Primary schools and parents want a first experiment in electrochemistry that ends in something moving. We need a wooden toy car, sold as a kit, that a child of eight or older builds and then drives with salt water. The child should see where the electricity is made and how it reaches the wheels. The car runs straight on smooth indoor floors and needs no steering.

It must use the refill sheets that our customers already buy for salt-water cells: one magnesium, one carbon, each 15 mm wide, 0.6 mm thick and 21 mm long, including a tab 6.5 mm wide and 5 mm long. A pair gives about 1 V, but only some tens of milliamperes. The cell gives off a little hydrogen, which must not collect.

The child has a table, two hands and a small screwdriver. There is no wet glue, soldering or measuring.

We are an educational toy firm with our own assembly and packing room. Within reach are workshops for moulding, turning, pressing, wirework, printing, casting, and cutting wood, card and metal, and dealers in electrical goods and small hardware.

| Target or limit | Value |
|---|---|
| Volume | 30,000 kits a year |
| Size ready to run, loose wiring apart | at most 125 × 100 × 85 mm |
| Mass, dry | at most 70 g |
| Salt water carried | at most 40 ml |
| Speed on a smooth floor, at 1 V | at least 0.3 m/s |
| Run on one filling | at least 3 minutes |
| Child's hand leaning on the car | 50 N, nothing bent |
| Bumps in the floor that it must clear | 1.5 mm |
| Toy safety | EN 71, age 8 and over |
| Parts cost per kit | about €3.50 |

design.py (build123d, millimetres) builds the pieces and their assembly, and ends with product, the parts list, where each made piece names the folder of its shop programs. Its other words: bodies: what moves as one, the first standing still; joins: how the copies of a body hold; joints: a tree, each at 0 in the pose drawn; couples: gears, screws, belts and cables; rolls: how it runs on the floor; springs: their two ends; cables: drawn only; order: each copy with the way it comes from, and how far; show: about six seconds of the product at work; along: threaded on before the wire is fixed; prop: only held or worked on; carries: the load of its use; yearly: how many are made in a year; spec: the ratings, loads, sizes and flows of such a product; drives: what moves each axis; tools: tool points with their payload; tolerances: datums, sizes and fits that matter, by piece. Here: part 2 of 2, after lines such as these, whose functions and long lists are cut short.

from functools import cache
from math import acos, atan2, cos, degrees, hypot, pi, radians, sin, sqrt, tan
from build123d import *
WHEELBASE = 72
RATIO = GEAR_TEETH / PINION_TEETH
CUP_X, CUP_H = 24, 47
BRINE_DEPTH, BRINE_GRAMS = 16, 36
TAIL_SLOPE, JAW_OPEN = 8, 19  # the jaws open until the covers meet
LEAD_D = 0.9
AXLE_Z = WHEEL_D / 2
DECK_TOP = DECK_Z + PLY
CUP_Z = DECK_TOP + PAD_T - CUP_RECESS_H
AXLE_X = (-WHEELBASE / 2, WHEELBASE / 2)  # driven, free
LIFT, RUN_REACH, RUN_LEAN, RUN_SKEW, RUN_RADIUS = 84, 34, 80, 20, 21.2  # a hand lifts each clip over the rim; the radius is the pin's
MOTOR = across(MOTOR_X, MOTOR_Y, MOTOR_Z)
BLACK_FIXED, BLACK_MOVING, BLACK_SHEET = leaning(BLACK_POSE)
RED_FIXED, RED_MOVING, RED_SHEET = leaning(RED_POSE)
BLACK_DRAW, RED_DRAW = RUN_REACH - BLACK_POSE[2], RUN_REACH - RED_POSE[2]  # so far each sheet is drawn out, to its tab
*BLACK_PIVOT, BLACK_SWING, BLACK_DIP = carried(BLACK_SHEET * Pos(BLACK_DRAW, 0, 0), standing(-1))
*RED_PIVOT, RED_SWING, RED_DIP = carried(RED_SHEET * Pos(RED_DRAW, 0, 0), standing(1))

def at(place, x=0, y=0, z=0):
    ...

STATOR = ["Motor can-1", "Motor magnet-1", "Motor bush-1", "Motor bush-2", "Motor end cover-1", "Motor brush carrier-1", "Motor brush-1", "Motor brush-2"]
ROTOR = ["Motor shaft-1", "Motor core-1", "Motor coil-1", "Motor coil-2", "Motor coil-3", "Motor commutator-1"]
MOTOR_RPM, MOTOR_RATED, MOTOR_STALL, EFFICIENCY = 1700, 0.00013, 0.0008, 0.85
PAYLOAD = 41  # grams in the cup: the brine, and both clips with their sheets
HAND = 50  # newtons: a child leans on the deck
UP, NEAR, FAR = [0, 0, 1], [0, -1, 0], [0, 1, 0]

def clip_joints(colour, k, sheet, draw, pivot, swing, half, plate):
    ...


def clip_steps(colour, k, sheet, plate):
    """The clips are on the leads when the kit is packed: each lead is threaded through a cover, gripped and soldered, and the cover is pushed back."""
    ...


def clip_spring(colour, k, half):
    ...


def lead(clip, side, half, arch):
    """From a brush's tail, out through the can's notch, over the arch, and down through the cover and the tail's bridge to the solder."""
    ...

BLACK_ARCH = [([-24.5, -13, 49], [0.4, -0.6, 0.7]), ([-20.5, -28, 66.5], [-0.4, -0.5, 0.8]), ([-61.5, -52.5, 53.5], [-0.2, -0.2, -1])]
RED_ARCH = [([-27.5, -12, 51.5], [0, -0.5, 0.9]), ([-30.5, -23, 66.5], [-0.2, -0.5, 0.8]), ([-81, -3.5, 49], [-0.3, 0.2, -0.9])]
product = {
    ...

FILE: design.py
    "joints": [
        {"name": "driven axle", "type": "hinge", "on": "frame", "moves": "driven axle", "at": [AXLE_X[0], 0, AXLE_Z], "axis": FAR},
        {"name": "free axle", "type": "hinge", "on": "frame", "moves": "free axle", "at": [AXLE_X[1], 0, AXLE_Z], "axis": FAR},
        {"name": "motor shaft", "type": "hinge", "on": "frame", "moves": "rotor", "at": at(MOTOR), "axis": FAR},
        *clip_joints("black", 1, "Anode", BLACK_DRAW, BLACK_PIVOT, BLACK_SWING, BLACK_MOVING, BLACK_SHEET),
        *clip_joints("red", 2, "Cathode", RED_DRAW, RED_PIVOT, RED_SWING, RED_MOVING, RED_SHEET),
    ],
    "springs": [clip_spring("black", 1, BLACK_FIXED), clip_spring("red", 2, RED_FIXED)],
    "couples": [{"follows": "motor shaft", "drive": "driven axle", "ratio": -RATIO, "between": ["Pinion-1", "Axle gear-1"]}],
    "drives": [{"joint": "driven axle", "by": ["Motor can-1", "Motor shaft-1"], "rated": MOTOR_RATED * RATIO * EFFICIENCY,
                "peak": MOTOR_STALL * RATIO * EFFICIENCY, "speed": 6 * MOTOR_RPM / RATIO}],
    "rolls": {"along": [1, 0, 0], "wheels": [["driven axle", "Wheel-1"], ["driven axle", "Wheel-2"], ["free axle", "Wheel-3"], ["free axle", "Wheel-4"]], "driven_by": "driven axle"},
    # Supply: one rail, the magnesium-air cell in the cup, 1.0 to 1.5 V, of which the brine's 3 ohms take 0.15 at 50 mA.
    # Its 60 mA is an estimate, and lasts some minutes: the dipped carbon works on the air in its pores, and is dried between runs.
    # The stalled motor would take 0.2 A at 1 V.
    # Load: the motor alone, with no driver, brake, encoder or sensor. Cathode (+), red clip, red lead, brush, coils,
    # brush, black lead, black clip, anode (-), brine. The leads are 28 AWG, good for 0.8 A. Lifting a clip out stops the car.
    "cables": [
        {"d": LEAD_D, "finish": "black plastic", "through": lead("black clip", -1, BLACK_FIXED, BLACK_ARCH)},
        {"d": LEAD_D, "finish": "#c8203c plastic", "through": lead("red clip", 1, RED_FIXED, RED_ARCH)},
    ],
    "order": [
        {"put": ["Motor rail-1"]},
        {"put": ["Cross member-1", "Cross member-2"], "from": UP, "travel": 30},
        {"put": ["Side rail-1"], "from": [0, 0, -1], "travel": 15},
        # The gear lies on an upright sleeve, and the axle is pressed through both until it meets the table.
        {"group": "geared axle", "steps": [{"put": ["Axle-1"]}, {"put": ["Axle gear-1"], "from": NEAR, "travel": 25}]},
        {"put": ["@geared axle"], "from": NEAR, "travel": 70},
        {"put": ["Deck-1"], "from": UP, "travel": 25},
        {"put": ["Deck screw-1", "Deck screw-2"], "from": UP, "travel": 10},
        {"group": "motor", "steps": [{"put": STATOR + ROTOR}, {"put": ["Pinion-1"], "from": NEAR, "travel": 12}]},
        {"put": ["@motor"], "from": UP, "travel": 25},
        {"put": ["Motor screw-1", "Motor screw-2"], "from": NEAR, "travel": 8},
        {"put": ["Axle-2"], "from": FAR, "travel": 90},
        {"put": ["Sleeve-2"], "from": NEAR, "travel": 25},
        {"put": ["Sleeve-1", "Sleeve-3"], "from": FAR, "travel": 25},
        {"put": ["Wheel-1", "Wheel-3"], "from": NEAR, "travel": 12},  # each until the axle, whose other end is on the table, meets the floor of its hub
        {"put": ["Wheel-2", "Wheel-4"], "from": FAR, "travel": 12},
        {"put": ["Tape pad-1"], "from": UP, "travel": 10},
        {"put": ["Cup-1"], "from": UP, "travel": 20},
        *clip_steps("Black", 1, "Anode", BLACK_SHEET),
        *clip_steps("Red", 2, "Cathode", RED_SHEET),
        {"put": ["Brine-1"], "from": UP, "travel": 50},  # it is poured
    ],
    "show": [
        {"move": {"black clip.slide": LIFT, "red clip.slide": LIFT}, "seconds": 0.6},
        {"move": {"black jaw": JAW_OPEN / 2, "red jaw": JAW_OPEN / 2, "anode": BLACK_DRAW, "cathode": RED_DRAW}, "seconds": 0.4},
        {"move": {"black jaw": 0, "red jaw": 0}, "seconds": 0.2},
        {"move": {"black clip.turn": BLACK_SWING}, "seconds": 0.7},
        {"move": {"black clip.slide": BLACK_DIP}, "seconds": 0.4},
        {"move": {"red clip.turn": RED_SWING}, "seconds": 0.7},
        {"move": {"red clip.slide": RED_DIP}, "seconds": 0.4},
        {"move": {"driven axle": 720}, "seconds": 3, "steady": True},
    ],
    "tools": [{"on": "Cup-1", "at": [CUP_X, 0, CUP_Z + BRINE_DEPTH / 2], "payload_kg": PAYLOAD / 1000}],
    "carries": [{"on": ["Cup-1"], "newtons": PAYLOAD / 100}],
    "spec": {"grams": 57, "volts": 1, "loads": [{"joint": "driven axle", "newton_metres": MOTOR_STALL * RATIO},
                                                {"on": "Deck-1", "newtons": HAND, "way": [0, 0, -1], "at": [-WHEELBASE / 8, 0, DECK_TOP]}]},
}
